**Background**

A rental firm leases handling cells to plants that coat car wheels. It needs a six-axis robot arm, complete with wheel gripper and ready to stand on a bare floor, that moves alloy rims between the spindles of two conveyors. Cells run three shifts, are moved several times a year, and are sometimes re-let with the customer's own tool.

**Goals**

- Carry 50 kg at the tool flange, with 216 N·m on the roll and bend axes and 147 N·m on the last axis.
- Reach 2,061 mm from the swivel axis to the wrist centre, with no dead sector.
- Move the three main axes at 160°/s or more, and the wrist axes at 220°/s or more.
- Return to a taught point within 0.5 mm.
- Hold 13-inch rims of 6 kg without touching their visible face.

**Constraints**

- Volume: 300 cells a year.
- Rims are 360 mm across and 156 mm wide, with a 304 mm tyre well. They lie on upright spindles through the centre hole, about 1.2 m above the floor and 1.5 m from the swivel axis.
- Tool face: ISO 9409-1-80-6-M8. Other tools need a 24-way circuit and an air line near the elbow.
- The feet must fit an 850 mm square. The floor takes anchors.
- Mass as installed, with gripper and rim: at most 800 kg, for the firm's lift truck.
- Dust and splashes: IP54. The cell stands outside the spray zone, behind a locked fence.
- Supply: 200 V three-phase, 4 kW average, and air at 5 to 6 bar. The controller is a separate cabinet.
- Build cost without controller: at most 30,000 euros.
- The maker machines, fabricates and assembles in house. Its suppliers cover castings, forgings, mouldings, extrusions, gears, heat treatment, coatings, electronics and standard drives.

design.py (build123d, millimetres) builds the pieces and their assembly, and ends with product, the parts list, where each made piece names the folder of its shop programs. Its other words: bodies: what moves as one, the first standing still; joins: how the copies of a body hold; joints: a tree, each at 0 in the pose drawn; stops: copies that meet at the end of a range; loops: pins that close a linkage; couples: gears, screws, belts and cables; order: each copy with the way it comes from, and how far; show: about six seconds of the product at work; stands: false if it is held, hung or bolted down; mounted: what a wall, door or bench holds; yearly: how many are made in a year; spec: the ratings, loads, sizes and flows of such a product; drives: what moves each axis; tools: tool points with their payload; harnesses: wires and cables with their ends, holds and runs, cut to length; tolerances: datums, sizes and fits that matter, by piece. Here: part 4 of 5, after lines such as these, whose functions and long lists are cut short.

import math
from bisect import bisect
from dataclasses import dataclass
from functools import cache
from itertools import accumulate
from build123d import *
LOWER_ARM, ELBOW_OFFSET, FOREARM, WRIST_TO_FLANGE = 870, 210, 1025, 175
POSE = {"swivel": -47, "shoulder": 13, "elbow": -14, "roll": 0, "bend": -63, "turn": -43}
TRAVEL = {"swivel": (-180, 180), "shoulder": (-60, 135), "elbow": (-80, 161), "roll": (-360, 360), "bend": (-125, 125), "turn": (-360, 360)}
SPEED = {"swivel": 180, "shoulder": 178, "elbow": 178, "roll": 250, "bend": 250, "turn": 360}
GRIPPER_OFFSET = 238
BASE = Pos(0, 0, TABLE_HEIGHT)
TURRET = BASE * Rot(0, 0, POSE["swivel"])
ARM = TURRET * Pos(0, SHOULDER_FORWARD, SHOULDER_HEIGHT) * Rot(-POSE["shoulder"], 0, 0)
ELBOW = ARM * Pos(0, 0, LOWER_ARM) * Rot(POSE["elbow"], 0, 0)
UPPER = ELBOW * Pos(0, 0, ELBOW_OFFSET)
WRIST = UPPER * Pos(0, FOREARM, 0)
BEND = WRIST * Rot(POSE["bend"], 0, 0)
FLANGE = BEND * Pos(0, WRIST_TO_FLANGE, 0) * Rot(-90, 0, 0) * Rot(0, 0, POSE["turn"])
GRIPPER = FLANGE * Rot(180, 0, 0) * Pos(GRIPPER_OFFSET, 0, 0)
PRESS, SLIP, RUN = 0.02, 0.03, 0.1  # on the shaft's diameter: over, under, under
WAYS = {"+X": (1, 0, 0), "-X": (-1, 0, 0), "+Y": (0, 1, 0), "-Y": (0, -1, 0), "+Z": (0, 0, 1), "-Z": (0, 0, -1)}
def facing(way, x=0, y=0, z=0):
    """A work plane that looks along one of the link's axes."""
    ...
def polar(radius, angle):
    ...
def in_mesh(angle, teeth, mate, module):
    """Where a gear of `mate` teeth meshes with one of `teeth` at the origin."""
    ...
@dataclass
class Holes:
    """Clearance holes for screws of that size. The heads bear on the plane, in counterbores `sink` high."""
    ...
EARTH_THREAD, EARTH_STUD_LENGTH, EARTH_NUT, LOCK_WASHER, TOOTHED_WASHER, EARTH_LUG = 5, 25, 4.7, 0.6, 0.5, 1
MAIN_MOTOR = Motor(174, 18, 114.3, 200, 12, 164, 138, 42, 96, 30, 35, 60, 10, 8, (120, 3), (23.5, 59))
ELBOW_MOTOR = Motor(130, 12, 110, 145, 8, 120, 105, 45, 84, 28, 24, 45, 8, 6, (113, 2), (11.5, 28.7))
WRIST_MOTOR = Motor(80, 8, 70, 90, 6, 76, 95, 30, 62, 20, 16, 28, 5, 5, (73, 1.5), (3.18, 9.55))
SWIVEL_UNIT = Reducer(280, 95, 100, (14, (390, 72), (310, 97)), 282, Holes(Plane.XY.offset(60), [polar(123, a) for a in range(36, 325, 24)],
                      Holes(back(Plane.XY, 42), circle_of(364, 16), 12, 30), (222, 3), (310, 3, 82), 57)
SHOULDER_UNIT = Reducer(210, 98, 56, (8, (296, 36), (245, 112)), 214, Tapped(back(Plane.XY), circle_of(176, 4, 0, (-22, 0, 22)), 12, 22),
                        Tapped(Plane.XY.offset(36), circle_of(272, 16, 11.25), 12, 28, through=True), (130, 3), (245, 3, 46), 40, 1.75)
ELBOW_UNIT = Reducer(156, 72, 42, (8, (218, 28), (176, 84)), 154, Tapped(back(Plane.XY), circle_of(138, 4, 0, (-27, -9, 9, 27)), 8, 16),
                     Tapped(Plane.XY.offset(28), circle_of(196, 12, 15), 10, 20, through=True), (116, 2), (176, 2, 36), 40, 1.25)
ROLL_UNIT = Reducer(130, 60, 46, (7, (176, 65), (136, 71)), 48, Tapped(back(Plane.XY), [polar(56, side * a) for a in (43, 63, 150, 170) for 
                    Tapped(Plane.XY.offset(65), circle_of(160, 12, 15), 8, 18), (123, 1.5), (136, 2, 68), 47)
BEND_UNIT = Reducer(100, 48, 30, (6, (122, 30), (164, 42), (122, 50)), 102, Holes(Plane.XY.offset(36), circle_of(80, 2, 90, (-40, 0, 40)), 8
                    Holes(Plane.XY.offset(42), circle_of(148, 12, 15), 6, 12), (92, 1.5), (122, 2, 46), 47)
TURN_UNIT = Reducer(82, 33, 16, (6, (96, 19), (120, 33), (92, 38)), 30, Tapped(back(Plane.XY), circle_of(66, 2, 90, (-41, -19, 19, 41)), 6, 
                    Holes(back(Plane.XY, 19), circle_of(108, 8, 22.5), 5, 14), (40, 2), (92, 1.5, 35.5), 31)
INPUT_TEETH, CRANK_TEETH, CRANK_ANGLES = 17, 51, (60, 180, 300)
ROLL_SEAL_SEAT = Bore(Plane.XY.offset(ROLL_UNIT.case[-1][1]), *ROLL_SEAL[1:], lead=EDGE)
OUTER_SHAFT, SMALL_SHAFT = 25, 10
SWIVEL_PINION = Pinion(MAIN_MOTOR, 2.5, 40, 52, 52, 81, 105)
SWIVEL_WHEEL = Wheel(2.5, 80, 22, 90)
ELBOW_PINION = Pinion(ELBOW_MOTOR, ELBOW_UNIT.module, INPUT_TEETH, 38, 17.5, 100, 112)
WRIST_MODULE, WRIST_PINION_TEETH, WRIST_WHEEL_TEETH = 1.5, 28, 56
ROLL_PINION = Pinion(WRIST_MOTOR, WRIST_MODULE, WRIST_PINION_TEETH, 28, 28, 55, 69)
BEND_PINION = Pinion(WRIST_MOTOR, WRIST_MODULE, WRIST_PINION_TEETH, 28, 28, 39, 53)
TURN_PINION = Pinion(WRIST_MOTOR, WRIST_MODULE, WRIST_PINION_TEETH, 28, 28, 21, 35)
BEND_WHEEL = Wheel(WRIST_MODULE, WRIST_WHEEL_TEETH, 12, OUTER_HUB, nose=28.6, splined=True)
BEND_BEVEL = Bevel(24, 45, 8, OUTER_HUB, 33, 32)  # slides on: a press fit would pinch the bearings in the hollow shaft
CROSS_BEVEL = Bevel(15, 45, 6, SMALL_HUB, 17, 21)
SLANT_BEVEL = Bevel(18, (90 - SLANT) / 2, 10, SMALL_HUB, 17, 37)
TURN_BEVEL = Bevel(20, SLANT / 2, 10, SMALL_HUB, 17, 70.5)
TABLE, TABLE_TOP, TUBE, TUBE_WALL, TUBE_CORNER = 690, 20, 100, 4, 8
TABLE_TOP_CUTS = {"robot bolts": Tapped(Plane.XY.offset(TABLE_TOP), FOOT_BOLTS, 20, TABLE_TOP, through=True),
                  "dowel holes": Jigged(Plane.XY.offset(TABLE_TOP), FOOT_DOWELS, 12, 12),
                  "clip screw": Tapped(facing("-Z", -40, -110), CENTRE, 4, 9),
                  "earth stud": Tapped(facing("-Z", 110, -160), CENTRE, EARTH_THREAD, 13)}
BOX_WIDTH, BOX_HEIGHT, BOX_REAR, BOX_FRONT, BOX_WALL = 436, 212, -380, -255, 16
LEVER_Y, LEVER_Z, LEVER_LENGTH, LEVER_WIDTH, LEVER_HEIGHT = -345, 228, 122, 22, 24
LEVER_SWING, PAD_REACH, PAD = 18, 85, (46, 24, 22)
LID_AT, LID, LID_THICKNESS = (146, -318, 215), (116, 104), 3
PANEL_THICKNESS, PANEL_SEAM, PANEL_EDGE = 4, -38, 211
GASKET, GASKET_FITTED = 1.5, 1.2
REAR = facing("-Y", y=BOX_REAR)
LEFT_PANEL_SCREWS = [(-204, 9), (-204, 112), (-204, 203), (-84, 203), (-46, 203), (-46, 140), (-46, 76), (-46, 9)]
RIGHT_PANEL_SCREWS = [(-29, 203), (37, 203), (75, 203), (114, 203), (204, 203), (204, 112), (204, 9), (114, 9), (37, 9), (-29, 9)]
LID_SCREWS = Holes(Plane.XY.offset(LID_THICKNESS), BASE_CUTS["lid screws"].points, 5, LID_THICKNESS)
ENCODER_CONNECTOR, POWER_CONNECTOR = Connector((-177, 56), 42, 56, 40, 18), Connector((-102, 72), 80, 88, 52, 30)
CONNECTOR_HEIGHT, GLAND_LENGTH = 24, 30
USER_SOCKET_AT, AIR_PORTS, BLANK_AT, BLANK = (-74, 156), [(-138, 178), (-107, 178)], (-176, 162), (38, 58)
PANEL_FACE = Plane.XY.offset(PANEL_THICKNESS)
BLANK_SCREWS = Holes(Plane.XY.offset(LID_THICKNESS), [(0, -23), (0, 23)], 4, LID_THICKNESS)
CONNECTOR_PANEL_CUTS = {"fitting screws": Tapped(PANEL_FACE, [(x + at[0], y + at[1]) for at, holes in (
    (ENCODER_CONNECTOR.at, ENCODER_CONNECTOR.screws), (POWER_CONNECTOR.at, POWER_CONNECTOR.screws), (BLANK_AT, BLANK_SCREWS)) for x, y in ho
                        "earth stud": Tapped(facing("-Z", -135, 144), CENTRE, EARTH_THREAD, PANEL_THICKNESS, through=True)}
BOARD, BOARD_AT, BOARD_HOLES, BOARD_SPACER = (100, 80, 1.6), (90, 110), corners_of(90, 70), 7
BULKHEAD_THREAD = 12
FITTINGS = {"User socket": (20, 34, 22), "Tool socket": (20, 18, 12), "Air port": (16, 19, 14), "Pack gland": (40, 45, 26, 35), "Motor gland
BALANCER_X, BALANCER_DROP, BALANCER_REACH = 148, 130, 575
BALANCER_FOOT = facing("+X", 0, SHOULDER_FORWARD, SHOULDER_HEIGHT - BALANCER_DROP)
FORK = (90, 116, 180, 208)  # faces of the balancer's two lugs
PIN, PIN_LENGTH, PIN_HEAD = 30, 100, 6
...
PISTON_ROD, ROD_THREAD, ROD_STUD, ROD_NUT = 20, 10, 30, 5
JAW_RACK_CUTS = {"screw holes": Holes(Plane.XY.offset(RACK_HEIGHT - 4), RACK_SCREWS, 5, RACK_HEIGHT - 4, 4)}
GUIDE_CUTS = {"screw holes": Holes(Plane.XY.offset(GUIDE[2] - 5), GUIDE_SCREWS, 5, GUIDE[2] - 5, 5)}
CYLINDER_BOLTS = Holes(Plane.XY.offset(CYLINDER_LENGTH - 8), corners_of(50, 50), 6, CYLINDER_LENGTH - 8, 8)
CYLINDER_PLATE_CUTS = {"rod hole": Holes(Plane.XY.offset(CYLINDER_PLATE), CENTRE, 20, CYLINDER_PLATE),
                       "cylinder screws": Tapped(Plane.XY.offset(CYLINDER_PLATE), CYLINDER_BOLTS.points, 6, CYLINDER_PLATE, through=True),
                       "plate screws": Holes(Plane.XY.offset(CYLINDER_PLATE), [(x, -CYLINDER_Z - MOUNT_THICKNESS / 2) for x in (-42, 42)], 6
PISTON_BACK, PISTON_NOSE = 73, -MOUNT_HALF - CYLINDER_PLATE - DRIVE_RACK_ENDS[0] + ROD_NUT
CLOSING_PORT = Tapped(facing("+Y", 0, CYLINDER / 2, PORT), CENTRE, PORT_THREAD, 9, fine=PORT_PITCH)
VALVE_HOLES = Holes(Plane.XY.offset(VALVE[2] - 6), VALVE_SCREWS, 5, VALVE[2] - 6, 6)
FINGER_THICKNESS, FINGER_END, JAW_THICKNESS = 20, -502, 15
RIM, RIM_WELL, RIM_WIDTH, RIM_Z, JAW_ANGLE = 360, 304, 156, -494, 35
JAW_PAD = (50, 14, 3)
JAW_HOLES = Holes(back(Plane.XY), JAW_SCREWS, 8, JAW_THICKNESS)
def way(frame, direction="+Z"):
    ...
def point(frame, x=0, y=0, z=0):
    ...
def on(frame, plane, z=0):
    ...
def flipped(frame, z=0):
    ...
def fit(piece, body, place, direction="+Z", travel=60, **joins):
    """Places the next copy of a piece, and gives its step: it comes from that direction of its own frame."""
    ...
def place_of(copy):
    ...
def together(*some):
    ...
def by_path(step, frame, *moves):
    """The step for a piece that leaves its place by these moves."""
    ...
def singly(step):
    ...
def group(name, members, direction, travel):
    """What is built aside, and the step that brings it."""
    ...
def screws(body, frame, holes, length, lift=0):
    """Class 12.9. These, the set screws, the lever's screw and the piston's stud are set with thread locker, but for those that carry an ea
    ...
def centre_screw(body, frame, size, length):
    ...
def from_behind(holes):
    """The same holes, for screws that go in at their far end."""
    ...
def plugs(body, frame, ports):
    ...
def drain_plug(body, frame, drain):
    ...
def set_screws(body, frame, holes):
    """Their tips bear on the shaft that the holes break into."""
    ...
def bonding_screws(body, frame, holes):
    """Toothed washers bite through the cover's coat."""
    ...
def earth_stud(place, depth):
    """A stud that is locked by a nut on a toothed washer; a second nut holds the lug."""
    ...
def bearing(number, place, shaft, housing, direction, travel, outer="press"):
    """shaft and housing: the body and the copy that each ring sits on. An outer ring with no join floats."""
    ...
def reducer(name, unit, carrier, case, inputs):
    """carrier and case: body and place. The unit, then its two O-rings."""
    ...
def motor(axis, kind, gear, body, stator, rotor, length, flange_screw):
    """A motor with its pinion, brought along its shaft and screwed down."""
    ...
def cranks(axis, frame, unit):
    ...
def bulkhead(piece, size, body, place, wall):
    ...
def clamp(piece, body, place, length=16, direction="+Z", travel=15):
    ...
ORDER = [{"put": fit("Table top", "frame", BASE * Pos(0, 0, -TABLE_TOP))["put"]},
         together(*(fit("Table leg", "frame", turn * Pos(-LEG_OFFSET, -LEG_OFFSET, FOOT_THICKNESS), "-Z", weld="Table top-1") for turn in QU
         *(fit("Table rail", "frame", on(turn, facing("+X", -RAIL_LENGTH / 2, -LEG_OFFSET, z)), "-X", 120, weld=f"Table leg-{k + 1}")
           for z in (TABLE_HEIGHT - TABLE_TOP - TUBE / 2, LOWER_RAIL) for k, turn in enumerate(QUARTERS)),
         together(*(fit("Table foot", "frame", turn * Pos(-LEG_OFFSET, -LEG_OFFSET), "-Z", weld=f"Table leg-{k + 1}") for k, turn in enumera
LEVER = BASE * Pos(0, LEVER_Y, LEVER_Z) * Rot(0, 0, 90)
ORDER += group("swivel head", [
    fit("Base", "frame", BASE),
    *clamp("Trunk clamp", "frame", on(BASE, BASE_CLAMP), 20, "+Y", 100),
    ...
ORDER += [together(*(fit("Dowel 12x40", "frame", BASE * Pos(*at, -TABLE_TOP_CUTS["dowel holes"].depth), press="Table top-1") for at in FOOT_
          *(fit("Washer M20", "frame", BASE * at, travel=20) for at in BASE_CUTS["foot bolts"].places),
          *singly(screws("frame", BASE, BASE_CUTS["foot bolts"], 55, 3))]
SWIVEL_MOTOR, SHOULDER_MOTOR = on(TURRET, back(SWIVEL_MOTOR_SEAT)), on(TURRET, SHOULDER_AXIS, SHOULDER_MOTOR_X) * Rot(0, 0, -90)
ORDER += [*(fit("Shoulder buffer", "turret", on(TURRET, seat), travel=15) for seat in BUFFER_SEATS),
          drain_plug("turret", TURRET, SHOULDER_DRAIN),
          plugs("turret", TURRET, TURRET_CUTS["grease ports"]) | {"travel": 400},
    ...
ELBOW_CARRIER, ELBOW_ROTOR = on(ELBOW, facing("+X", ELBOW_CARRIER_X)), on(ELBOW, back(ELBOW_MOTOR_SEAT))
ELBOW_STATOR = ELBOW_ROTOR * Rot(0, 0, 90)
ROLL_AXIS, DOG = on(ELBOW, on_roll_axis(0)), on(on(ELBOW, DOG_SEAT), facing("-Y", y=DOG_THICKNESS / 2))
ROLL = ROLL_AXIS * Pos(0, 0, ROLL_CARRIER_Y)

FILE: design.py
ORDER += [*group("elbow", [
    fit("Elbow housing", "elbow", ELBOW),
    *group("elbow reducer", reducer("Elbow", ELBOW_UNIT, ("elbow", ELBOW_CARRIER), ("lower arm", on(ARM, UPPER_AXIS, ELBOW_CARRIER_X)), cranks("elbow", ELBOW_CARRIER, ELBOW_UNIT)), way(ELBOW_CARRIER), 60),
    together(*(fit("Washer M8", "elbow", ELBOW * at, travel=15) for at in ELBOW_CUTS["elbow carrier screws"].places)),  # hardened, 300 HV
    screws("elbow", ELBOW, ELBOW_CUTS["elbow carrier screws"], 30, 1.6),
    drain_plug("elbow", ELBOW, ELBOW_DRAIN),
    screws("elbow", ELBOW, ELBOW_CUTS["spare hole"], 16),
    *motor("elbow", "Elbow", ELBOW_PINION, "elbow", ELBOW_STATOR, ELBOW_ROTOR, 80, 25),
    *group("roll reducer", [*reducer("Roll", ROLL_UNIT, ("elbow", ROLL), ("forearm", ROLL), [("Roll reducer sleeve", "roll sleeve", ROLL)]),
                            fit("Lip seal 25x37x7", "roll sleeve", ROLL * Pos(0, 0, 64), press="Roll reducer sleeve-1"),
                            fit("Lip seal 45x55x7", "forearm", on(ROLL, ROLL_SEAL_SEAT.plane, -ROLL_SEAL_SEAT.depth), press="Roll reducer case-1")], way(ROLL), 60),
    together(*(fit("Washer M8", "elbow", ELBOW * at, travel=100) for at in ELBOW_CUTS["roll carrier screws"].places)),
    screws("elbow", ELBOW, ELBOW_CUTS["roll carrier screws"], 25, 1.6) | {"travel": 100},
    fit("Roll wheel", "roll sleeve", ROLL_AXIS * Pos(0, 0, ROLL_WHEEL_Y), "-Z", glue="Roll reducer sleeve-1"),  # keyed, with retaining compound: a press fit would pinch the bearing in the thin sleeve
    plugs("elbow", ELBOW, ELBOW_CUTS["grease inlet"]),
    plugs("elbow", ELBOW, ELBOW_CUTS["grease outlet"]),
    fit("Elbow dog", "elbow", DOG, "+Y", 20),
    screws("elbow", DOG, DOG_CUTS["screw hole"], 70),
], way(ELBOW, "-X"), 90), screws("lower arm", ARM, ARM_CUTS["elbow screws"], 80)]

# Forearm and the two concentric shafts
OUTER, INNER = ROLL_AXIS * Rot(0, 0, 90), ROLL_AXIS * Rot(0, 0, -90)
ON_OUTER, ON_INNER = ("outer shaft", "Outer shaft-1"), ("inner shaft", "Inner shaft-1")
ORDER += [fit("Forearm", "forearm", ROLL_AXIS),
          screws("forearm", ROLL_AXIS, from_behind(FOREARM_CUTS["root screws"]), 30),
          fit("Dowel 6x20", "forearm", ROLL_AXIS * Pos(WRIST_DOWEL, 0, FOREARM_END - 10), press="Forearm-1"),
          *group("wrist body", [fit("Wrist body", "forearm", WRIST),
                                fit("Lip seal 25x37x7", "forearm", on(WRIST, WRIST_BODY_CUTS["seal seat"].plane, -7), press="Wrist body-1")], way(ROLL), 30),
          *singly(screws("forearm", ROLL_AXIS, from_behind(FOREARM_CUTS["wrist screws"]), 30)),
          *group("wrist shafts", [
              fit("Outer shaft", "outer shaft", OUTER),
              *(bearing("6805", OUTER * Pos(0, 0, FOREARM + NECK_BEARINGS_Y - z), ON_OUTER, ("forearm", "Wrist body-1"), "+Z", 30) for z in (14, 7)),
              *group("inner shaft", [fit("Inner shaft", "inner shaft", INNER),
                                     bearing("6800", INNER * Pos(0, 0, INNER_BALLS_Y), ON_INNER, ON_OUTER, "+Z", 60, outer="glue"),
                                     fit("Spacer 10x25", "inner shaft", INNER * Pos(0, 0, INNER_RACE_Y - INNER_SPACER)),
                                     fit("Needle race IR10", "inner shaft", INNER * Pos(0, 0, INNER_RACE_Y), press="Inner shaft-1")], way(ROLL), 820),
              fit("Needle bearing HK1412", "outer shaft", OUTER * Pos(0, 0, INNER_CUP_Y), press="Outer shaft-1"),
          ], way(ROLL), 880),
          fit("Bore ring 37", "forearm", on(WRIST, WRIST_BODY_CUTS["ring groove"].plane), travel=80),
          fit("Shim 25", "outer shaft", OUTER * Pos(0, 0, FOREARM + NECK_BEARINGS_Y), travel=80),
          fit("Bend bevel", "outer shaft", OUTER * Pos(0, 0, FOREARM), travel=80, glue="Outer shaft-1"),
          fit("Shim 10", "inner shaft", INNER * Pos(0, 0, INNER_BEARINGS), travel=80),
          fit("Cross bevel", "inner shaft", INNER * Pos(0, 0, FOREARM), travel=80, glue="Inner shaft-1"),
          bearing("6805", OUTER * Pos(0, 0, BEND_WHEEL_Y + BEND_WHEEL.length), ON_OUTER, ("roll sleeve", "Roll reducer sleeve-1"), "-Z", 60, outer=None),
          fit("Bend wheel", "bend wheel", OUTER * Pos(0, 0, BEND_WHEEL_Y), "-Z"),
          fit("Retaining ring 25", "outer shaft", flipped(OUTER, BEND_WHEEL_Y)),
          bearing("6800", INNER * Pos(0, 0, OUTER_START), ON_INNER, ON_OUTER, "-Z", 40, outer="glue"),
          fit("Shim 10", "inner shaft", flipped(INNER, OUTER_START)),
          fit("Turn wheel", "turn wheel", INNER * Pos(0, 0, TURN_WHEEL_Y), "-Z"),
          fit("Retaining ring 10", "inner shaft", flipped(INNER, TURN_WHEEL_Y))]

# Wrist motors. The flat joints of motor plate, cartridge and side housing are closed with liquid gasket, which isn't drawn
PLATE = on(ELBOW, GEAR_CASE_FACE)

WRIST_STATORS = {axis: ROLL_AXIS * Pos(*polar(WRIST_CENTRES, angle), WRIST_MOTOR_Y) for axis, angle in WRIST_MOTOR_ANGLES.items()}
ORDER += [together(*(fit("Dowel 6x20", "elbow", PLATE * Pos(*at, -9), press="Elbow housing-1") for at in PLATE_DOWELS)),
          fit("Motor plate", "elbow", PLATE, travel=30),
          screws("elbow", PLATE, MOTOR_PLATE_CUTS["plate screws"], 20)]
for wrist_axis, pinion, end_screw in (("roll", ROLL_PINION, 50), ("bend", BEND_PINION, 35), ("turn", TURN_PINION, 20)):
    wrist_rotor = ROLL_AXIS * in_mesh(WRIST_MOTOR_ANGLES[wrist_axis], WRIST_WHEEL_TEETH, WRIST_PINION_TEETH, WRIST_MODULE) * Pos(0, 0, WRIST_MOTOR_Y)
    ORDER += motor(wrist_axis, "Wrist", pinion, "elbow", WRIST_STATORS[wrist_axis], wrist_rotor, end_screw, 16)

# Wrist
LEFTWARD = on(WRIST, facing("-X"))
BEND_INPUT = LEFTWARD * Rot(0, 0, 180 + 180 / BEND_BEVEL.teeth)
BEND_CARRIER, BEND_CASE = on(WRIST, facing("+X", BEND_CARRIER_X)), on(BEND, facing("+X", BEND_CARRIER_X))
GREASE_COVER = on(BEND_CASE, BEND_UNIT.case_holes.plane)
SLANTED = on(BEND, SLANT_AXIS) * Rot(0, 0, POSE["bend"])
TURN_INPUT = on(BEND, facing("+Y")) * Rot(0, 0, 180 + 180 / TURN_BEVEL.teeth - POSE["bend"])
TURN_CASE = on(BEND, facing("-Y", y=TURN_CARRIER_Y))
ON_CROSS, ON_CARTRIDGE = ("cross shaft", "Cross shaft-1"), ("forearm", "Cartridge-1")
ORDER += [fit("Window cap", "forearm", on(WRIST, facing("+Y", y=WINDOW_Y)), press="Wrist body-1"),
          fit("Bend housing", "bend", BEND, "+Y", 160),
          *group("bend reducer", [*reducer("Bend", BEND_UNIT, ("forearm", BEND_CARRIER), ("bend", BEND_CASE), [("Bend reducer input", "bend input", flipped(BEND_INPUT, -BEND_CARRIER_X))]),
                                  fit("Bend bevel", "bend input", BEND_INPUT, glue="Bend reducer input-1")], way(BEND_CASE), 70),
          screws("forearm", BEND_CARRIER, BEND_UNIT.carrier_holes, 50),
          *group("cartridge", [fit("Cartridge", "forearm", LEFTWARD),
                               bearing("6000", LEFTWARD * Pos(0, 0, CARTRIDGE_START), ON_CROSS, ON_CARTRIDGE, "-Z", 30),
                               fit("Cross shaft", "cross shaft", LEFTWARD),
                               bearing("6000", flipped(LEFTWARD, CARTRIDGE_END), ON_CROSS, ON_CARTRIDGE, "-Z", 30),
                               fit("Shim 10", "cross shaft", LEFTWARD * Pos(0, 0, CROSS_BEVEL.mounting), "-Z"),
                               fit("Cross bevel", "cross shaft", flipped(LEFTWARD), glue="Cross shaft-1")], way(LEFTWARD), 50),
          screws("forearm", LEFTWARD, CARTRIDGE_CUTS["screw holes"], 20),
          bearing("6810", LEFTWARD * Pos(0, 0, -SIDE_X - 7.5), ON_CARTRIDGE, ("bend", "Bend housing-1"), "+Z", 30),
          fit("Grease cover", "bend", GREASE_COVER),
          screws("bend", GREASE_COVER, GREASE_COVER_CUTS["screw holes"], 30),
          plugs("bend", GREASE_COVER, GREASE_COVER_CUTS["grease port"]),
          plugs("forearm", WRIST, WRIST_BODY_CUTS["grease port"]),
          fit("Shim 10", "cross shaft", LEFTWARD * Pos(0, 0, CARTRIDGE_END)),
          fit("Slant bevel", "cross gear", LEFTWARD * Pos(0, 0, -SLANT_APEX)),
          fit("Retaining ring 10", "cross shaft", LEFTWARD * Pos(0, 0, CROSS_GEAR_FACE)),
          *group("turn reducer", [*reducer("Turn", TURN_UNIT, ("hand", flipped(FLANGE, -FLANGE_THICKNESS)), ("bend", TURN_CASE), [("Turn reducer input", "turn input", flipped(TURN_INPUT, TURN_CARRIER_Y))]),
                                  fit("Turn bevel", "turn input", TURN_INPUT * Pos(0, 0, TURN_APEX), "-Z"),
                                  fit("Retaining ring 10", "turn input", flipped(TURN_INPUT, TURN_APEX - TURN_BEVEL.mounting))], way(FLANGE), 70),
          screws("bend", TURN_CASE, TURN_UNIT.case_holes, 25),
          together(*(fit("Dowel 4x12", "bend", BEND * at * Pos(0, 0, -7), travel=10, press="Bend housing-1") for at in BEND_HOUSING_CUTS["dowel holes"].places)),
          *group("side housing", [
              fit("Side housing", "bend", BEND),
              fit("Needle bearing HK1210", "bend", SLANTED * Pos(0, 0, NEEDLE_START), travel=80, press="Side housing-1"),  # a stepped mandrel sets its depth
              *group("slant shaft", [fit("Slant shaft", "slant shaft", SLANTED),
                                     *(bearing("6900", SLANTED * Pos(0, 0, SLANT_BEARINGS - z), ("slant shaft", "Slant shaft-1"), ("bend", "Side housing-1"), "+Z", 30) for z in (12, 6))],
                     way(SLANTED), 90),
              fit("Bore ring 22", "bend", SLANTED * Pos(0, 0, SLANT_BEARINGS), travel=20),
              fit("Spacer 10", "slant shaft", SLANTED * Pos(0, 0, SLANT_BEARINGS), travel=20),
              fit("Shim 10", "slant shaft", SLANTED * Pos(0, 0, SLANT_FACE), travel=20),
              fit("Turn bevel", "slant shaft", SLANTED * Pos(0, 0, SLANT_LENGTH), glue="Slant shaft-1"),
              *(by_path(fit(piece, "slant shaft", place), on(BEND, SLANT_AXIS), (0, 0, -off), (0, 70, 0)) for piece, place, off in (
                  ("Shim 10", SLANTED * Pos(0, 0, SLANT_BEVEL.mounting), 17), ("Slant bevel", flipped(SLANTED), 15), ("Retaining ring 10", flipped(SLANTED, SLANT_BEVEL.toe), 4))),
              plugs("bend", BEND, SIDE_HOUSING_CUTS["grease port"]),
          ], way(LEFTWARD), 50),
          screws("bend", BEND, SIDE_HOUSING_CUTS["screw holes"], 16),
          fit("Tool flange", "hand", FLANGE),
          screws("hand", FLANGE, TOOL_FLANGE_CUTS["carrier screws"], 25),
          plugs("hand", FLANGE, TOOL_FLANGE_CUTS["grease outlet"])]

# Balancer: fitted empty, and charged once both pins are in
FORK_PLACE = on(TURRET, BALANCER_FOOT, FORK[0])
BALANCER_LINE = point(on(ARM, EYE_AXIS, BALANCER_X)) - point(on(TURRET, BALANCER_FOOT, BALANCER_X))
BALANCER = Plane(point(on(TURRET, BALANCER_FOOT, BALANCER_X)), way(TURRET, "+X"), BALANCER_LINE).location
BALANCER_TOP = flipped(BALANCER, BALANCER_LINE.length)
EYE_PLANE = Plane((-EYE_WIDTH / 2, 0, 0), WAYS["+Z"], WAYS["+X"])


def eye_fittings(body, place, eye, neck):
    """From each side a needle bearing and a seal, whose lip looks out and lets the old grease by."""
    holes = eye_holes(neck)
    return [*(step for side in (place, flipped(place, EYE_WIDTH)) for step in (fit("Needle bearing NK30", body, side * Pos(0, 0, EYE_SEAL + 2), "-Z", press=eye),
                                                                               fit("Lip seal 30x40x4", body, flipped(side, EYE_SEAL + 1), press=eye))),
            fit("Grease nipple", body, on(place, holes["nipple"].plane), travel=10),
            set_screws(body, place, holes["set screw"])]


ORDER += [fit("Balancer fork", "turret", FORK_PLACE, "+Y", 20), screws("turret", FORK_PLACE, FORK_CUTS["sole screws"], 40),
          *group("balancer", [
              together(fit("Gas spring tube", "balancer tube", BALANCER * Pos(0, 0, LOWER_NECK)), fit("Gas spring rod", "balancer rod", BALANCER_TOP * Pos(0, 0, UPPER_NECK + SLEEVE_CAP))),
              *group("sleeve", [fit("Sleeve cap", "balancer rod", BALANCER_TOP * Pos(0, 0, UPPER_NECK)),
                                fit("Balancer sleeve", "balancer rod", BALANCER_TOP * Pos(0, 0, UPPER_NECK + 3), weld="Sleeve cap-1")], way(BALANCER), 280),
              fit("Lower eye", "balancer tube", on(BALANCER, EYE_PLANE), "-X"),
              fit("Upper eye", "balancer rod", on(BALANCER_TOP, EYE_PLANE), "-X"),
              *eye_fittings("balancer tube", on(BALANCER, EYE_PLANE), "Lower eye-1", LOWER_NECK),
              *eye_fittings("balancer rod", on(BALANCER_TOP, EYE_PLANE), "Upper eye-1", UPPER_NECK),
          ], way(TURRET, "+Y"), 250)]
LOWER_PIN, UPPER_PIN = on(TURRET, BALANCER_FOOT, FORK[3]), on(ARM, EYE_AXIS, FORK[2])
ARM_CLAMP = UPPER_PIN * Pos(0, -PACK_STAY, PIN_HEAD + BRACKET_THICKNESS)
ORDER += [*(fit("Thrust washer", body, on(frame, axis, x), "+X", 70) for body, frame, axis in (("turret", TURRET, BALANCER_FOOT), ("lower arm", ARM, EYE_AXIS))
            for x in (FORK[1], FORK[2] - THRUST_WASHER)),
          fit("Balancer pin", "turret", LOWER_PIN, travel=PIN_LENGTH + 5),
          centre_screw("turret", LOWER_PIN * Pos(0, 0, PIN_HEAD), 12, 120),
          fit("Balancer pin", "lower arm", UPPER_PIN, travel=PIN_LENGTH + 5),
          fit("Pack stay", "lower arm", UPPER_PIN * Pos(0, 0, PIN_HEAD)),
          centre_screw("lower arm", UPPER_PIN * Pos(0, 0, PIN_HEAD + BRACKET_THICKNESS), 12, 130)]

# What holds the harness, and the covers over it
RAIL, PACK_BRACKET, PANEL = TURRET * Pos(0, 0, RAIL_Z), on(TURRET, PACK_PAD), on(BASE, REAR, GASKET_FITTED)
PANEL_FRONT, PACK_CLAMP = on(PANEL, PANEL_FACE), PACK_BRACKET * Pos(0, PACK_CLAMP_HEIGHT, BRACKET_THICKNESS)
RAIL_CLIP = on(RAIL, RAIL_CUTS["clip screw"].plane) * Rot(0, 0, 145)
TABLE_CLIP, TABLE_EARTH = (on(BASE * Pos(0, 0, -TABLE_TOP), TABLE_TOP_CUTS[name].plane) for name in ("clip screw", "earth stud"))
BASE_EARTH, PANEL_EARTH = BASE * Pos(*LID_AT[:2], BOX_WALL), on(PANEL, CONNECTOR_PANEL_CUTS["earth stud"].plane)
TRUNK_STAY = RAIL * RAIL_SCREWS.places[2] * Pos(0, 0, POST_HEIGHT) * Rot(0, 0, 122)
LID_SEAT, BLANK_SEAT, ON_GASKET = BASE * Pos(*LID_AT), PANEL_FRONT * Pos(*BLANK_AT), Pos(0, 0, GASKET_FITTED)
BOARD_PLACE = flipped(PANEL * Pos(*BOARD_AT), -BOARD_SPACER)
ORDER += [together(*(fit("Rail post", "turret", on(TURRET, DECK_FACE) * Pos(*at), travel=20) for at in RAIL_POSTS)),
          *group("harness rail", [fit("Harness rail", "turret", RAIL),
                                  fit("Hose clip", "turret", RAIL_CLIP),
                                  centre_screw("turret", RAIL_CLIP * Pos(0, 0, CLIP_BAND), 4, 8)], way(RAIL), 20),
          together(*(centre_screw("turret", RAIL * at, 12, 80) for at in RAIL_SCREWS.places[:2])),
          fit("Rail post", "turret", RAIL * RAIL_SCREWS.places[2], travel=20),
          fit("Pack stay", "turret", TRUNK_STAY, travel=10),
          centre_screw("turret", on(TRUNK_STAY, BRACKET_FACE), 12, 150),
          *clamp("Trunk clamp", "turret", TRUNK_STAY * Pos(0, -PACK_STAY, BRACKET_THICKNESS)),
          *(step for at in RAIL_CLAMPS for step in clamp("Rail clamp", "turret", on(RAIL, BRACKET_FACE) * at)),
          fit("Pack bracket", "turret", PACK_BRACKET),
          screws("turret", PACK_BRACKET, PACK_BRACKET_SCREWS, 25),
          *clamp("Pack clamp", "turret", PACK_CLAMP),
          *clamp("Pack clamp", "lower arm", ARM_CLAMP),
          *group("hood", [fit("Hood", "elbow", UPPER),
                          together(*(fit("Clinch nut", "elbow", flipped(UPPER * at, -SHEET), travel=10, press="Hood-1") for at in HOOD_CUTS["clinch nuts"].places)),
                          *(step for name, wall in HOOD_FITTINGS.items() for step in bulkhead(name, FITTINGS[name][0], "elbow", on(UPPER, wall), SHEET))], way(UPPER), 240),
          *(step for holes in HOOD_SIDE_SCREWS for step in bonding_screws("elbow", UPPER, holes)),
          *earth_stud(BASE_EARTH, 10),
          fit("Panel gasket", "frame", on(BASE, REAR), travel=20),
          *group("connector panel", [
              fit("Connector panel", "frame", PANEL),
              *earth_stud(PANEL_EARTH, PANEL_THICKNESS),
              *(step for name, connector in (("Encoder socket", ENCODER_CONNECTOR), ("Power socket", POWER_CONNECTOR))
                for step in (fit(name, "frame", PANEL_FRONT * Pos(*connector.at)), screws("frame", PANEL_FRONT * Pos(*connector.at), connector.screws, 8))),
              *bulkhead("User socket", 20, "frame", PANEL_FRONT * Pos(*USER_SOCKET_AT), PANEL_THICKNESS),
              *(step for at in AIR_PORTS for step in bulkhead("Air port", 16, "frame", PANEL_FRONT * Pos(*at), PANEL_THICKNESS)),
              fit("Blank gasket", "frame", BLANK_SEAT),
              fit("Blanking plate", "frame", BLANK_SEAT * ON_GASKET),
              screws("frame", BLANK_SEAT * ON_GASKET, BLANK_SCREWS, 10),
          ], way(PANEL), 40),
          screws("frame", PANEL, Holes(PANEL_FACE, LEFT_PANEL_SCREWS, 5, PANEL_THICKNESS), 12),
          *group("battery panel", [
              fit("Battery panel", "frame", PANEL),
              together(*(fit("Board spacer", "frame", BOARD_PLACE * Pos(*at, -BOARD_SPACER)) for at in BOARD_HOLES)),
              fit("Battery board", "frame", BOARD_PLACE),
              screws("frame", BOARD_PLACE, Holes(Plane.XY.offset(BOARD[2]), BOARD_HOLES, 3, BOARD[2]), 12),
          ], way(PANEL), 50),
          screws("frame", PANEL, Holes(PANEL_FACE, RIGHT_PANEL_SCREWS, 5, PANEL_THICKNESS), 12),
          fit("Lid gasket", "frame", LID_SEAT, travel=20),
          fit("Box lid", "frame", LID_SEAT * ON_GASKET, travel=20),
          screws("frame", LID_SEAT * ON_GASKET, LID_SCREWS, 12),
          {"group": "hood back", "steps": [{"put": fit("Hood back", "elbow", UPPER)["put"]}, fit("Hood seal", "elbow", UPPER, "+Y", 220, glue="Hood back-1")]},
          by_path({"put": ["@hood back"]}, UPPER, (0, -8, 0), (240, 0, 0)),
          fit("Hose clip", "elbow", UPPER * HOOD_BACK_SCREWS[0].places[0] * Rot(0, 0, 45)),
          together(*(centre_screw("elbow", UPPER * at * Pos(0, 0, lift), 4, 8) for at, lift in zip(HOOD_BACK_SCREWS[0].places, (CLIP_BAND, 0)))),
          *(step | {"travel": 140} for step in bonding_screws("elbow", UPPER, HOOD_BACK_SCREWS[1])),
          fit("Hose clip", "frame", TABLE_CLIP),
          centre_screw("frame", TABLE_CLIP * Pos(0, 0, CLIP_BAND), 4, 8),
          *earth_stud(TABLE_EARTH, 10),
          {"put": fit("Hose band", "forearm", on(UPPER, facing("+Y", y=BAND_Y)), clamp="Forearm-1")["put"], "in_place": "opened"},
          *(fit(f"{name} plug", "frame", PANEL_FRONT * Pos(*connector.at, CONNECTOR_HEIGHT)) for name, connector in (("Encoder", ENCODER_CONNECTOR), ("Power", POWER_CONNECTOR)))]

# Gripper
MOUNT = GRIPPER * Pos(0, 0, -MOUNT_THICKNESS)
JAWS = {"right jaw": GRIPPER, "left jaw": GRIPPER * Rot(0, 0, 180)}
CYLINDER_SEAT = on(GRIPPER, facing("-Y", -RACK_MIDDLE, -MOUNT_HALF, CYLINDER_Z))
AIR_CYLINDER, VALVE_PLACE, RACK_GUIDE = CYLINDER_SEAT * Pos(0, 0, CYLINDER_PLATE), GRIPPER * Pos(*VALVE_AT), flipped(MOUNT * Pos(*GUIDE_AT))
SLIDES = {body: on(side, facing("+X", SLIDE_START)) for body, side in JAWS.items()}
BEAMS = [side * Pos(BEAM_X, 0, ROD_Z) for side in JAWS.values()]


def slide(body):
    side, place = JAWS[body], SLIDES[body]
    return group(body, [fit("Slide", body, place),
                        together(*(fit("Guide rod", body, on(side, facing("+X", ROD_START, y, ROD_Z)), "-Z", 120) for y in ROD_YS)),
                        set_screws(body, place, SLIDE_CUTS["set screws"]),
                        fit("Finger", body, on(side, facing("-Y", y=FINGER_THICKNESS / 2)), "-Y"),
                        screws(body, place, SLIDE_CUTS["finger screws"], 55),
                        fit("Jaw rack", body, side * Pos(0, 0, SLIDE_TOP)),
                        screws(body, side * Pos(0, 0, SLIDE_TOP), JAW_RACK_CUTS["screw holes"], 20)], way(GRIPPER, "-X"), 400)


def cross_beam(number):
    place, name = BEAMS[number - 1], f"Cross beam-{number}"
    return [fit("Cross beam", "hand", place),
            together(*(fit("Rod bush", "hand", place * at * Pos(0, 0, -BUSH_LENGTH), travel=20, press=name) for at in BEAM_CUTS["bush seats"].places)),
            *(fit("Beam cap", "hand", on(place, facing(end), BEAM_LENGTH / 2), press=name) for end in ("+Y", "-Y"))]


ORDER += [fit("Pilot ring", "hand", GRIPPER * Pos(-GRIPPER_OFFSET, 0, -5), "-Z"),
          fit("Dowel 8x20", "hand", FLANGE * Pos(*TOOL_DOWEL[0], -12), press="Tool flange-1"),
          *group("gripper", [
              fit("Mount plate", "hand", MOUNT),
              fit("Pinion pin", "hand", MOUNT, travel=70, press="Mount plate-1"),
              fit("Rack guide", "hand", RACK_GUIDE),
              screws("hand", RACK_GUIDE, GUIDE_CUTS["screw holes"], 30),
              fit("Cylinder plate", "hand", CYLINDER_SEAT),
              screws("hand", CYLINDER_SEAT, CYLINDER_PLATE_CUTS["plate screws"], 25),
              together(fit("Air cylinder", "hand", AIR_CYLINDER), fit("Air piston", "piston", AIR_CYLINDER)),
              screws("hand", AIR_CYLINDER, CYLINDER_BOLTS, 90),
              fit("Check valve", "hand", on(AIR_CYLINDER, CLOSING_PORT.plane), travel=20),
              fit("Piston stud", "piston", flipped(AIR_CYLINDER, PISTON_NOSE - (ROD_STUD + ROD_NUT) / 2), travel=20),
              fit("Piston nut", "piston", flipped(AIR_CYLINDER, PISTON_NOSE), travel=20),
              fit("Drive rack", "piston", GRIPPER * Pos(0, 0, CYLINDER_Z - DRIVE_RACK_HEIGHT / 2) * Rot(0, 0, 90), "+X", 120),
              *group("gripper pinion", [fit("Gripper pinion", "gripper pinion", flipped(MOUNT, -1.5)),
                                        *(fit("Pinion bush", "gripper pinion", end, "-Z", press="Gripper pinion-1") for end in (flipped(MOUNT, -RUN), MOUNT * Pos(0, 0, RUN - PINION_PIN_LENGTH)))],
                     way(MOUNT, "-Z"), 50),
              fit("Retaining ring 12", "hand", flipped(MOUNT, -PINION_PIN_LENGTH), travel=10),
              together(*(fit("Beam spacer", "hand", beam * Pos(0, 0, BEAM / 2), "-Z") for beam in BEAMS)),
              *group("slideway", [*cross_beam(1), *slide("right jaw"), *slide("left jaw"), *group("left beam", cross_beam(2), way(GRIPPER, "-X"), 70)], way(MOUNT, "-Z"), 40),
              screws("hand", MOUNT, MOUNT_CUTS["beam screws"], 70),
              fit("Valve", "hand", VALVE_PLACE),
              screws("hand", VALVE_PLACE, VALVE_HOLES, 30),
          ], way(FLANGE), 40),
          screws("hand", MOUNT, MOUNT_CUTS["flange screws"], 25),
          fit("Wheel rim", "hand", GRIPPER * Pos(0, 0, RIM_Z), "-Z", 120)]
for jaw_body, jaw_side in JAWS.items():
    jaw_place = jaw_side * Pos(0, 0, FINGER_END - JAW_THICKNESS)
    jaw = fit("Jaw", jaw_body, jaw_place)
    pad_seats = [on(jaw_place * Rot(0, 0, angle), facing("-X", RIM_WELL / 2 + JAW_PAD[2], 0, JAW_THICKNESS / 2)) for angle in (JAW_ANGLE, -JAW_ANGLE)]
    ORDER += [*group(f"{jaw_body} with pads", [jaw, *(fit("Jaw pad", jaw_body, seat, travel=10, glue=jaw["put"][0]) for seat in pad_seats)], way(jaw_place, "+X"), 130),
              screws(jaw_body, jaw_place, JAW_HOLES, 30)]


# ---------------------------------------------------------------- joints, gearing and drives
def hinge(name, parent, body, frame, direction="+Z", **more):
    return {"name": name, "type": "hinge", "on": parent, "moves": body, "at": point(frame), "axis": way(frame, direction), **more}


def main_axis(name, parent, body, frame, direction="+Z"):
    held_still = {"after": {other: 0 for other in POSE if other != name}} if name in ("bend", "turn") else {}
    return hinge(name, parent, body, frame, direction, range=[end - POSE[name] for end in TRAVEL[name]], **held_still)


def spinner(body, parent, copy, z=0):
    """A rotor, shaft or gear that turns about the z axis of that copy."""
    return hinge(body, parent, body, place_of(copy) * Pos(0, 0, z))


def slider(name, parent, body, frame, direction, travel):
    return {**hinge(name, parent, body, frame, direction, range=travel), "type": "slide"}


def couple(follows, drive, ratio, *between, **more):
    return {"follows": follows, "drive": drive, "ratio": ratio, "between": between, **more}


MOTORS = {"swivel": ("Main", 1, MAIN_MOTOR), "shoulder": ("Main", 2, MAIN_MOTOR), "elbow": ("Elbow", 1, ELBOW_MOTOR),
          "roll": ("Wrist", 1, WRIST_MOTOR), "bend": ("Wrist", 2, WRIST_MOTOR), "turn": ("Wrist", 3, WRIST_MOTOR)}
SWIVEL_SPUR, CRANK_SPUR, WRIST_SPUR = SWIVEL_WHEEL.teeth / SWIVEL_PINION.teeth, CRANK_TEETH / INPUT_TEETH, WRIST_WHEEL_TEETH / WRIST_PINION_TEETH

RATIOS = {"swivel": SWIVEL_SPUR * SWIVEL_UNIT.ratio, "shoulder": CRANK_SPUR * SHOULDER_UNIT.ratio, "elbow": CRANK_SPUR * ELBOW_UNIT.ratio,
          "roll": WRIST_SPUR * ROLL_UNIT.ratio, "bend": WRIST_SPUR * BEND_UNIT.ratio, "turn": WRIST_SPUR * TURN_UNIT.ratio}
EFFICIENCY = 0.83
PISTON_HEIGHT = BALANCER_LINE.length - UPPER_NECK - SLEEVE_CAP - ROD_LENGTH - LOWER_NECK
SPRING_TRAVEL = [SPRING_FLOOR - PISTON_HEIGHT, SPRING_ROOF - PISTON - PISTON_HEIGHT]
RACK_RATE = math.radians(RACK_LINE)  # mm a degree

JOINTS = [
    main_axis("swivel", "frame", "turret", BASE * Pos(0, 0, 190)),
    main_axis("shoulder", "turret", "lower arm", ARM, "-X"),
    main_axis("elbow", "lower arm", "elbow", ELBOW * Pos(30, 0, 0), "+X"),
    main_axis("roll", "elbow", "forearm", ROLL * Pos(0, 0, 30)),
    main_axis("bend", "forearm", "bend", WRIST, "+X"),
    main_axis("turn", "bend", "hand", FLANGE * Pos(0, 0, -40)),
    slider("grip", "hand", "piston", AIR_CYLINDER * Pos(0, 0, 7), "-Z", [0, JAW_STROKE]),
    hinge("gripper pinion", "hand", "gripper pinion", flipped(MOUNT, -20)),
    *(slider(body, "hand", body, side * Pos(SLIDE_X, 0, ROD_Z), "+X", [0, JAW_STROKE]) for body, side in JAWS.items()),
    hinge("stop lever", "frame", "stop lever", LEVER * Pos(0, 0, LEVER_HEIGHT / 2), range=[-LEVER_SWING, LEVER_SWING], holds_by="load"),  # it lies loose until the turret's dog throws it over
    hinge("balancer tube", "turret", "balancer tube", BALANCER, "-X", range=[-64, 115]),
    slider("balancer rod", "balancer tube", "balancer rod", BALANCER * Pos(0, 0, SPRING_LENGTH), "+Z", SPRING_TRAVEL),
    *(spinner(f"{axis} rotor", "turret" if kind == "Main" else "elbow", f"{kind} motor rotor-{number}", -10) for axis, (kind, number, _) in MOTORS.items()),
    spinner("swivel sleeve", "turret", "Swivel reducer sleeve-1", 20),
    *(spinner(f"{axis} crank {k}", parent, f"{axis.capitalize()} reducer crank-{k}", 40) for axis, parent in (("shoulder", "turret"), ("elbow", "elbow")) for k in (1, 2, 3)),
    spinner("roll sleeve", "elbow", "Roll reducer sleeve-1", 20),
    spinner("bend input", "forearm", "Bend reducer input-1", 20),
    spinner("outer shaft", "forearm", "Outer shaft-1", FOREARM + NECK_BEARINGS_Y - 7),
    spinner("bend wheel", "elbow", "Bend wheel-1", 6),
    spinner("turn input", "bend", "Turn bevel-1"),
    spinner("slant shaft", "bend", "Slant shaft-1", SLANT_BEARINGS - 6),
    spinner("cross gear", "bend", "Slant bevel-1", -32),
    spinner("cross shaft", "forearm", "Cross shaft-1", 36),
    spinner("inner shaft", "forearm", "Inner shaft-1", INNER_BEARINGS - 5),
    spinner("turn wheel", "elbow", "Turn wheel-1", 6),
]

LOOPS = [{"between": ["balancer rod", "lower arm"], "at": point(BALANCER_TOP), "axis": way(BALANCER, "+X")},
         *({"between": [gear, shaft], "at": point(place_of(copy), radius, 0, z), "axis": way(place_of(copy))} for gear, shaft, copy, radius, z in (
             ("bend wheel", "outer shaft", "Bend wheel-1", OUTER_SHAFT / 2, 7), ("turn wheel", "inner shaft", "Turn wheel-1", SMALL_SHAFT / 2, 6),
             ("cross shaft", "cross gear", "Slant bevel-1", SMALL_SHAFT / 2, -32)))]

COUPLES = [
    couple("swivel sleeve", "swivel", SWIVEL_UNIT.ratio, "Swivel reducer sleeve-1", "Swivel reducer carrier-1", unit=True),
    couple("swivel rotor", "swivel sleeve", -SWIVEL_SPUR, "Swivel pinion-1", "Swivel wheel-1"),
    *(one for axis, name, unit, output in (("shoulder", "Shoulder", SHOULDER_UNIT, "case"), ("elbow", "Elbow", ELBOW_UNIT, "carrier")) for one in (
        couple(f"{axis} crank 1", axis, -unit.ratio, f"{name} reducer crank-1", f"{name} reducer {output}-1", unit=True),
        couple(f"{axis} rotor", f"{axis} crank 1", -CRANK_SPUR, f"{name} pinion-1", f"{name} reducer crank-1"),
        *(couple(f"{axis} crank {k}", f"{axis} rotor", -1 / CRANK_SPUR, f"{name} reducer crank-{k}", f"{name} pinion-1") for k in (2, 3)))),
    couple("roll sleeve", "roll", -ROLL_UNIT.ratio, "Roll reducer sleeve-1", "Roll reducer case-1", unit=True),
    couple("roll rotor", "roll sleeve", -WRIST_SPUR, "Roll pinion-1", "Roll wheel-1"),
    couple("bend input", "bend", -BEND_UNIT.ratio, "Bend reducer input-1", "Bend reducer case-1", unit=True),
    couple("outer shaft", "bend input", 1, "Bend bevel-1", "Bend bevel-2"),
    couple("bend rotor", "bend wheel", -WRIST_SPUR, "Bend pinion-1", "Bend wheel-1"),
    couple("turn input", "turn", TURN_UNIT.ratio, "Turn reducer input-1", "Turn reducer carrier-1", unit=True),
    couple("slant shaft", "turn input", -1, "Turn bevel-2", "Turn bevel-1"),
    couple("cross gear", "slant shaft", 1, "Slant bevel-1", "Slant bevel-2"),
    couple("inner shaft", "cross shaft", 1, "Cross bevel-1", "Cross bevel-2"),
    couple("turn rotor", "turn wheel", -WRIST_SPUR, "Turn pinion-1", "Turn wheel-1"),
    couple("gripper pinion", "grip", 1 / RACK_RATE, "Gripper pinion-1", "Drive rack-1"),
    *(couple(body, "gripper pinion", RACK_RATE, f"Jaw rack-{k + 1}", "Gripper pinion-1") for k, body in enumerate(JAWS)),
]

DRIVES = [{"joint": axis, "by": [f"{kind} motor stator-{number}", f"{kind} motor rotor-{number}"], "speed": SPEED[axis], "brake": True,
           **{rating: round(torque * RATIOS[axis] * EFFICIENCY) for rating, torque in zip(("rated", "peak"), spec.torque)},
           **({"with": "roll"} if axis in ("bend", "turn") else {})} for axis, (kind, number, spec) in MOTORS.items()]
# 5 and 6 bar on the rod side. The guides are 271 mm long, so a friction of 0.15 leaves 270 N at each jaw; the four pads then hold 400 N, and the rim weighs 60.
DRIVES += [{"joint": "grip", "by": ["Air cylinder-1", "Air piston-1"], "rated": 825, "peak": 990, "speed": 200}]


def move(seconds, **values):
    return {"move": {axis: values.get(axis, 0) for axis in (*POSE, "grip")}, "seconds": seconds}


SHOW = [move(0.4, grip=JAW_STROKE), move(0.4),
        move(0.8, shoulder=-5, elbow=8, bend=-13),
        move(1.2, swivel=50, shoulder=-28, elbow=6, roll=35, bend=12, turn=45),
        move(1.2, swivel=110, shoulder=8, elbow=22, bend=-14, turn=90),
        move(0.7, swivel=110, shoulder=16, elbow=18, bend=-2, turn=90),
        move(0.4, swivel=110, shoulder=16, elbow=18, bend=-2, turn=90, grip=JAW_STROKE)]


# ---------------------------------------------------------------- wiring
# The controller stands in its own cabinet, with the fuses of every rail. Through the power connector its six amplifiers feed U, V and W at 200 V
# (at rated torque 25 A to the swivel and the shoulder motor, 12 A to the elbow's, 4 A to each wrist motor), and six 24 V, 0.8 A outputs release
# the brakes. Through the encoder connector it gives each encoder 5 V, 0.15 A and a serial pair, and the gripper 24 V, the valve's two outputs and
# two inputs for the cylinder's switches. The battery board keeps the encoders' counts at 3.6 V. The stop button opens the amplifiers' contactors
# and the brakes' supply; the valve stays as it is. The 24 user cores and the inner air tube run from the panel to the hood, and are capped here.
# Each motor, the connector panel and the base have their own earth wire from the power connector, and the table its own lead. Each screen goes
# to the controller on a pin of its own. The harness is made on the connector panel, and threaded from there with its plugs on.
PHASES = {"Main": ("6 mm2", 25), "Elbow": ("2.5 mm2", 12), "Wrist": ("0.75 mm2", 4)}
POWER_CORES = [("U", "red"), ("V", "white"), ("W", "black"), ("PE", "green-yellow"), ("BRAKE", "yellow"), ("BRAKE 0V", "blue")]
ENCODER_CORES = [("5V", "red", 0.15), ("0V", "black", 0.15), ("DATA+", "blue", 0.01), ("DATA-", "white", 0.01), ("SCREEN", "green", 0)]
TOOL_CORES = [("24V", "brown"), ("0V", "blue"), ("OPEN", "white"), ("CLOSE", "black"), ("IS OPEN", "grey"), ("IS CLOSED", "pink"), ("SCREEN", "green")]
TOOL_CABLE = [[net, str(pin), str(pin), colour, 0.1] for pin, (net, colour) in enumerate(TOOL_CORES, 1)]
USER_CABLE = [[f"USER {pin}", str(pin), str(pin), "black", 0.1] for pin in range(1, 25)]
STATORS = {"swivel": SWIVEL_MOTOR, "shoulder": SHOULDER_MOTOR, "elbow": ELBOW_STATOR, **WRIST_STATORS}


def motor_end(axis, socket):
    """socket 0 takes power and brake, 1 the encoder; the two large motors have angled plugs, and those under the hood latching ones."""
    kind, number, spec = MOTORS[axis]
    mouth, part = on(STATORS[axis], spec.sockets[socket]), "encoder" if socket and kind != "Wrist" else "stator"
    plug = (("Mini-Fit 2x3", "Micro-Fit 2x4") if kind == "Wrist" else ("M23 6", "M12 8"))[socket]
    return {"on": f"{kind} motor {part}-{number}", "by": plug, "at": point(mouth), "out": way(mouth),
            **({"mm2": 6} if kind == "Main" and not socket else {}), "keyed": f"coded insert, and a sleeve marked {axis}",
            **({"exit": WAYS["-Z"]} if axis == "shoulder" else {"exit": way(TURRET, "-Y")} if axis == "swivel" else {})}


def contacts(copy, by, face, columns, rows, pitch):
    """The back of a socket's insert."""
    grid = [point(face, (i - (columns - 1) / 2) * pitch, (j - (rows - 1) / 2) * pitch) for j in range(rows) for i in range(columns)]
    return {"on": copy, "by": by, "at": point(face), "out": way(face), "pins": {str(k + 1): at for k, at in enumerate(grid)}}


def behind(fitting):
    return flipped(place_of(fitting), -BULKHEAD_THREAD)


def push_in(port):
    return {"on": port, "by": "fitting", "at": point(behind(port)), "out": way(behind(port))}


def earth_lug(stud, place, direction):
    return {"on": stud, "by": "ring M5", "at": point(place, z=LOCK_WASHER + EARTH_NUT), "out": WAYS[direction], "row": way(place)}


# The hood's two sockets come on short leads, which plug into the harness under it: plug, where it lies, and the way to its socket.
HOOD_PLUGS = {"User lead": ("Micro-Fit 2x12", (-58, 105, 112), "+Y"), "Tool lead": ("Micro-Fit 2x4", (56, 105, 112), "+Y")}


def inline(lead, side, mate):
    plug, at, direction = HOOD_PLUGS[lead]
    return {"by": plug, "at": point(UPPER, *at), "out": way(UPPER, direction) * side, "row": way(UPPER, "+X"), "mates": mate, "body": "elbow"}


def hood_lead(name, socket, grid, cores, mate, length, bend):
    return {"name": name, "after": "@hood", "runs": [covered("ties", "socket", length, point(UPPER, *bend), "plug")],
            "ends": {"socket": contacts(socket, "solder", behind(socket), *grid) | {"after": socket}, "plug": inline(name, 1, f"Arm.{mate}")},
            "wires": [[net, f"socket.{pin}", f"plug.{pin}", f"AWG26 {colour}", amps] for net, pin, _, colour, amps in cores]}


def held(copy, height=CLAMP_AXIS, direction="+Y"):
    return {"by": copy, "at": point(place_of(copy), z=height), "along": way(place_of(copy), direction)}


def spot(frame, at, direction, **more):
    return {"at": point(frame, *at), "along": way(frame, direction), **more}


def via(frame, *points):
    return [point(frame, *at) for at in points]


def covered(cover, *route):
    return {"via": list(route), "cover": cover}


def on_floor(x, y):
    return {"by": "open", "at": [x, y, 20], "out": WAYS["+Y" if y < 0 else "-Y"]}


SLEEVED, CONDUIT, RAIL_CONDUIT = "grey sleeve", "grey conduit 26", "grey conduit 29"
PACK_HOLDS = {"rail left": "Rail clamp-1", "rail rear": "Rail clamp-2", "rail right": "Rail clamp-3", "pack foot": "Pack clamp-1", "pack head": "Pack clamp-2"}
ARM_HARNESS = {
    "name": "Arm", "after": "@hood",
    "ends": {"power": contacts("Power socket-1", "spring", flipped(place_of("Power socket-1"), -8), 8, 5, 9) | {"amps": 40},
             "encoders": contacts("Encoder socket-1", "spring", flipped(place_of("Encoder socket-1"), -8), 6, 7, 5),
             "user": contacts("User socket-2", "solder", behind("User socket-2"), 5, 5, 2.6),
             "user out": inline("User lead", -1, "User lead.plug"), "tool": inline("Tool lead", -1, "Tool lead.plug"),
             "air in": push_in("Air port-2"), "air out": push_in("Air port-1") | {"after": "Air port-1"},
             "cells": {"board": "Battery board-1", "ref": "J1"},
             "panel earth": earth_lug("Earth stud-2", PANEL_EARTH, "-X"), "base earth": earth_lug("Earth stud-1", BASE_EARTH, "-X"),
             "fan": spot(PANEL, (*ENCODER_CONNECTOR.at, -48), "-Z", by="strip"),
             **{f"{axis} {name}": motor_end(axis, k) for axis in MOTORS for k, name in enumerate(("motor", "encoder"))}},
    "holds": {"box": spot(BASE, (-62, -235, 58), "+Y"), "base": held("Trunk clamp-1"), "turret": held("Trunk clamp-2"), "branch": spot(TURRET, (-96, -74, 478), (-0.8, -0.6, 0)),
              **{name: held(copy) for name, copy in PACK_HOLDS.items()},
              "hood in": held("Pack gland-1", 7, "+Z"), "hood out": held("Motor gland-1", 4, "+Z"),
              "window": spot(TURRET, (-245, -50, 420), (-0.7, 0.5, 0.5)), "elbow": spot(ELBOW, (-175, 15, 215), "-Z")},
    "runs": [["power", 165, "box"], ["user", 190, *via(BASE, (-68, -305, 115)), "box"], ["air in", 220, *via(BASE, (-105, -305, 130)), "box"], covered("twisted", "encoders", 45, "fan"),
             ["power", 190, *via(BASE, (-140, -335, 100), (-175, -355, 130)), "panel earth"], ["power", 290, *via(BASE, (-60, -335, 40), (40, -320, 24)), "base earth"],
             covered("ties", "cells", 350, *via(BASE, (20, -320, 130), (-150, -320, 115), (-175, -355, 85)), "fan"), ["fan", 195, *via(BASE, (-120, -292, 45)), "box"],
             covered(SLEEVED, "box", 135, "base"),
             # The swivel's loop: loose, greased wires that coil and uncoil in the drum, and rise through the cable tube. Where the boot is tied they are wiped clean, so that its tape fuses.
             ["base", 1020, *via(BASE, (85, -70, 45), (120, 10, 35), (80, 95, 35), (0, 115, 40), (-55, 65, 55), (-25, 10, 100), (0, 0, 170), (0, 0, 310)), *via(TURRET, (4, -2, 420)), "turret"],
             covered(SLEEVED, "turret", 59, "branch"),
             covered(SLEEVED, "branch", 195, *via(TURRET, (-130, -150, 440)), "rail left"), covered(RAIL_CONDUIT, "rail left", 128, "rail rear", 121, "rail right"),
             covered(CONDUIT, "rail right", 450, *via(TURRET, (225, -205, 400), (252, -120, 370), (252, -40, 355)), "pack foot"),
             covered(CONDUIT, "pack foot", 805, *via(ARM, (245, 73, 0), (235, 120, 130), (225, 70, 320)), "pack head"),
             covered(CONDUIT, "pack head", 700, *via(ARM, (222, 40, 712), (205, 70, 840)), *via(UPPER, (195, 60, -20)), "hood in"),
             covered(SLEEVED, "branch", 170, *via(TURRET, (-165, -70, 440)), "window"), covered("sleeve", "window", 235, "shoulder motor"), ["window", 235, "shoulder encoder"],
             covered("sleeve", "rail right", 240, *via(TURRET, (205, -255, 450), (185, -215, 520)), "swivel motor"), ["rail right", 290, *via(TURRET, (190, -265, 470), (130, -225, 560)), "swivel encoder"],
             covered(SLEEVED, "hood in", 235, *via(UPPER, (0, 25, 62)), "hood out", 95, "elbow"), covered("sleeve", "elbow", 90, "elbow motor"), ["elbow", 135, "elbow encoder"],
             *(covered("ties", "hood in", lengths[k], *via(UPPER, *points), f"{axis} {name}") for k, name in enumerate(("motor", "encoder"))
               for axis, lengths, points in (("roll", (175, 165), [(35, 32, 100)]), ("bend", (115, 100), [(62, 40, 45)]), ("turn", (230, 230), [(0, 25, 50), (-50, 42, 32)]))),
             ["hood in", 130, *via(UPPER, (60, 45, 90)), "tool"], ["hood in", 245, *via(UPPER, (0, 22, 95), (-50, 45, 110)), "user out"], ["hood in", 225, *via(UPPER, (0, 30, 42)), "air out"]],
    "wires": [*([f"{axis} {net}", f"power.{6 * k + pin}", f"{axis} motor.{pin}", *((f"{PHASES[kind][0]} flex PTFE 600 V {colour}", PHASES[kind][1] * (net != "PE")) if pin < 5 else (f"AWG24 flex PTFE {colour}", 0.8))]
                for k, (axis, (kind, *_)) in enumerate(MOTORS.items()) for pin, (net, colour) in enumerate(POWER_CORES, 1)),
              *(["PE", f"power.{6 * len(MOTORS) + pin}", f"{name} earth.1", "6 mm2 green-yellow"] for pin, name in enumerate(("panel", "base"), 1)),
              *([f"{axis} {net}", f"encoders.{5 * k + pin}", f"fan.{7 * k + pin}", f"AWG26 {colour}", amps] for k, axis in enumerate(MOTORS) for pin, (net, colour, amps) in enumerate(ENCODER_CORES, 1)),
              *([net, f"cells.{2 * k + pin}", f"fan.{7 * k + 5 + pin}", f"AWG26 {colour}", 0.001] for k in range(len(MOTORS)) for pin, net, colour in ((1, f"BAT{k + 1}", "orange"), (2, "0BAT", "brown"))),
              *([net, f"encoders.{5 * len(MOTORS) + pin}", f"fan.{7 * len(MOTORS) + pin}", f"AWG26 {colour}", 0.1] for pin, (net, colour) in enumerate(TOOL_CORES, 1))],
    "cables": [*({"kind": "6x0.14 screened twisted-pair torsion robot cable", "d": 5, "from": "fan", "to": f"{axis} encoder",
                  "cores": [[net, str(7 * k + pin), str(pin), colour, amps] for pin, (net, colour, amps) in enumerate(
                      [*((f"{axis} {net}", *rest) for net, *rest in ENCODER_CORES), (f"BAT{k + 1}", "orange", 0.001), ("0BAT", "brown", 0.001)], 1)]} for k, axis in enumerate(MOTORS)),
               {"kind": "6x0.14 screened torsion robot cable", "d": 5, "from": "fan", "to": "tool", "cores": [[net, str(7 * len(MOTORS) + int(pin)), *rest] for net, pin, *rest in TOOL_CABLE]},
               {"kind": "24x0.14 torsion robot cable", "d": 7.5, "from": "user", "to": "user out", "cores": USER_CABLE},
               {"kind": "black PU hose", "d": 8, "from": "air in", "to": "air out"}],
}

# The air hose runs outside: from the floor through a slack loop under the table to the turret, along the pack, over the hood and down the forearm, with the valve's cable.
VALVE_TOP, CYLINDER_TOP = on(VALVE_PLACE, Plane.XY, VALVE[2]), on(AIR_CYLINDER, facing("+Y", y=CYLINDER / 2))
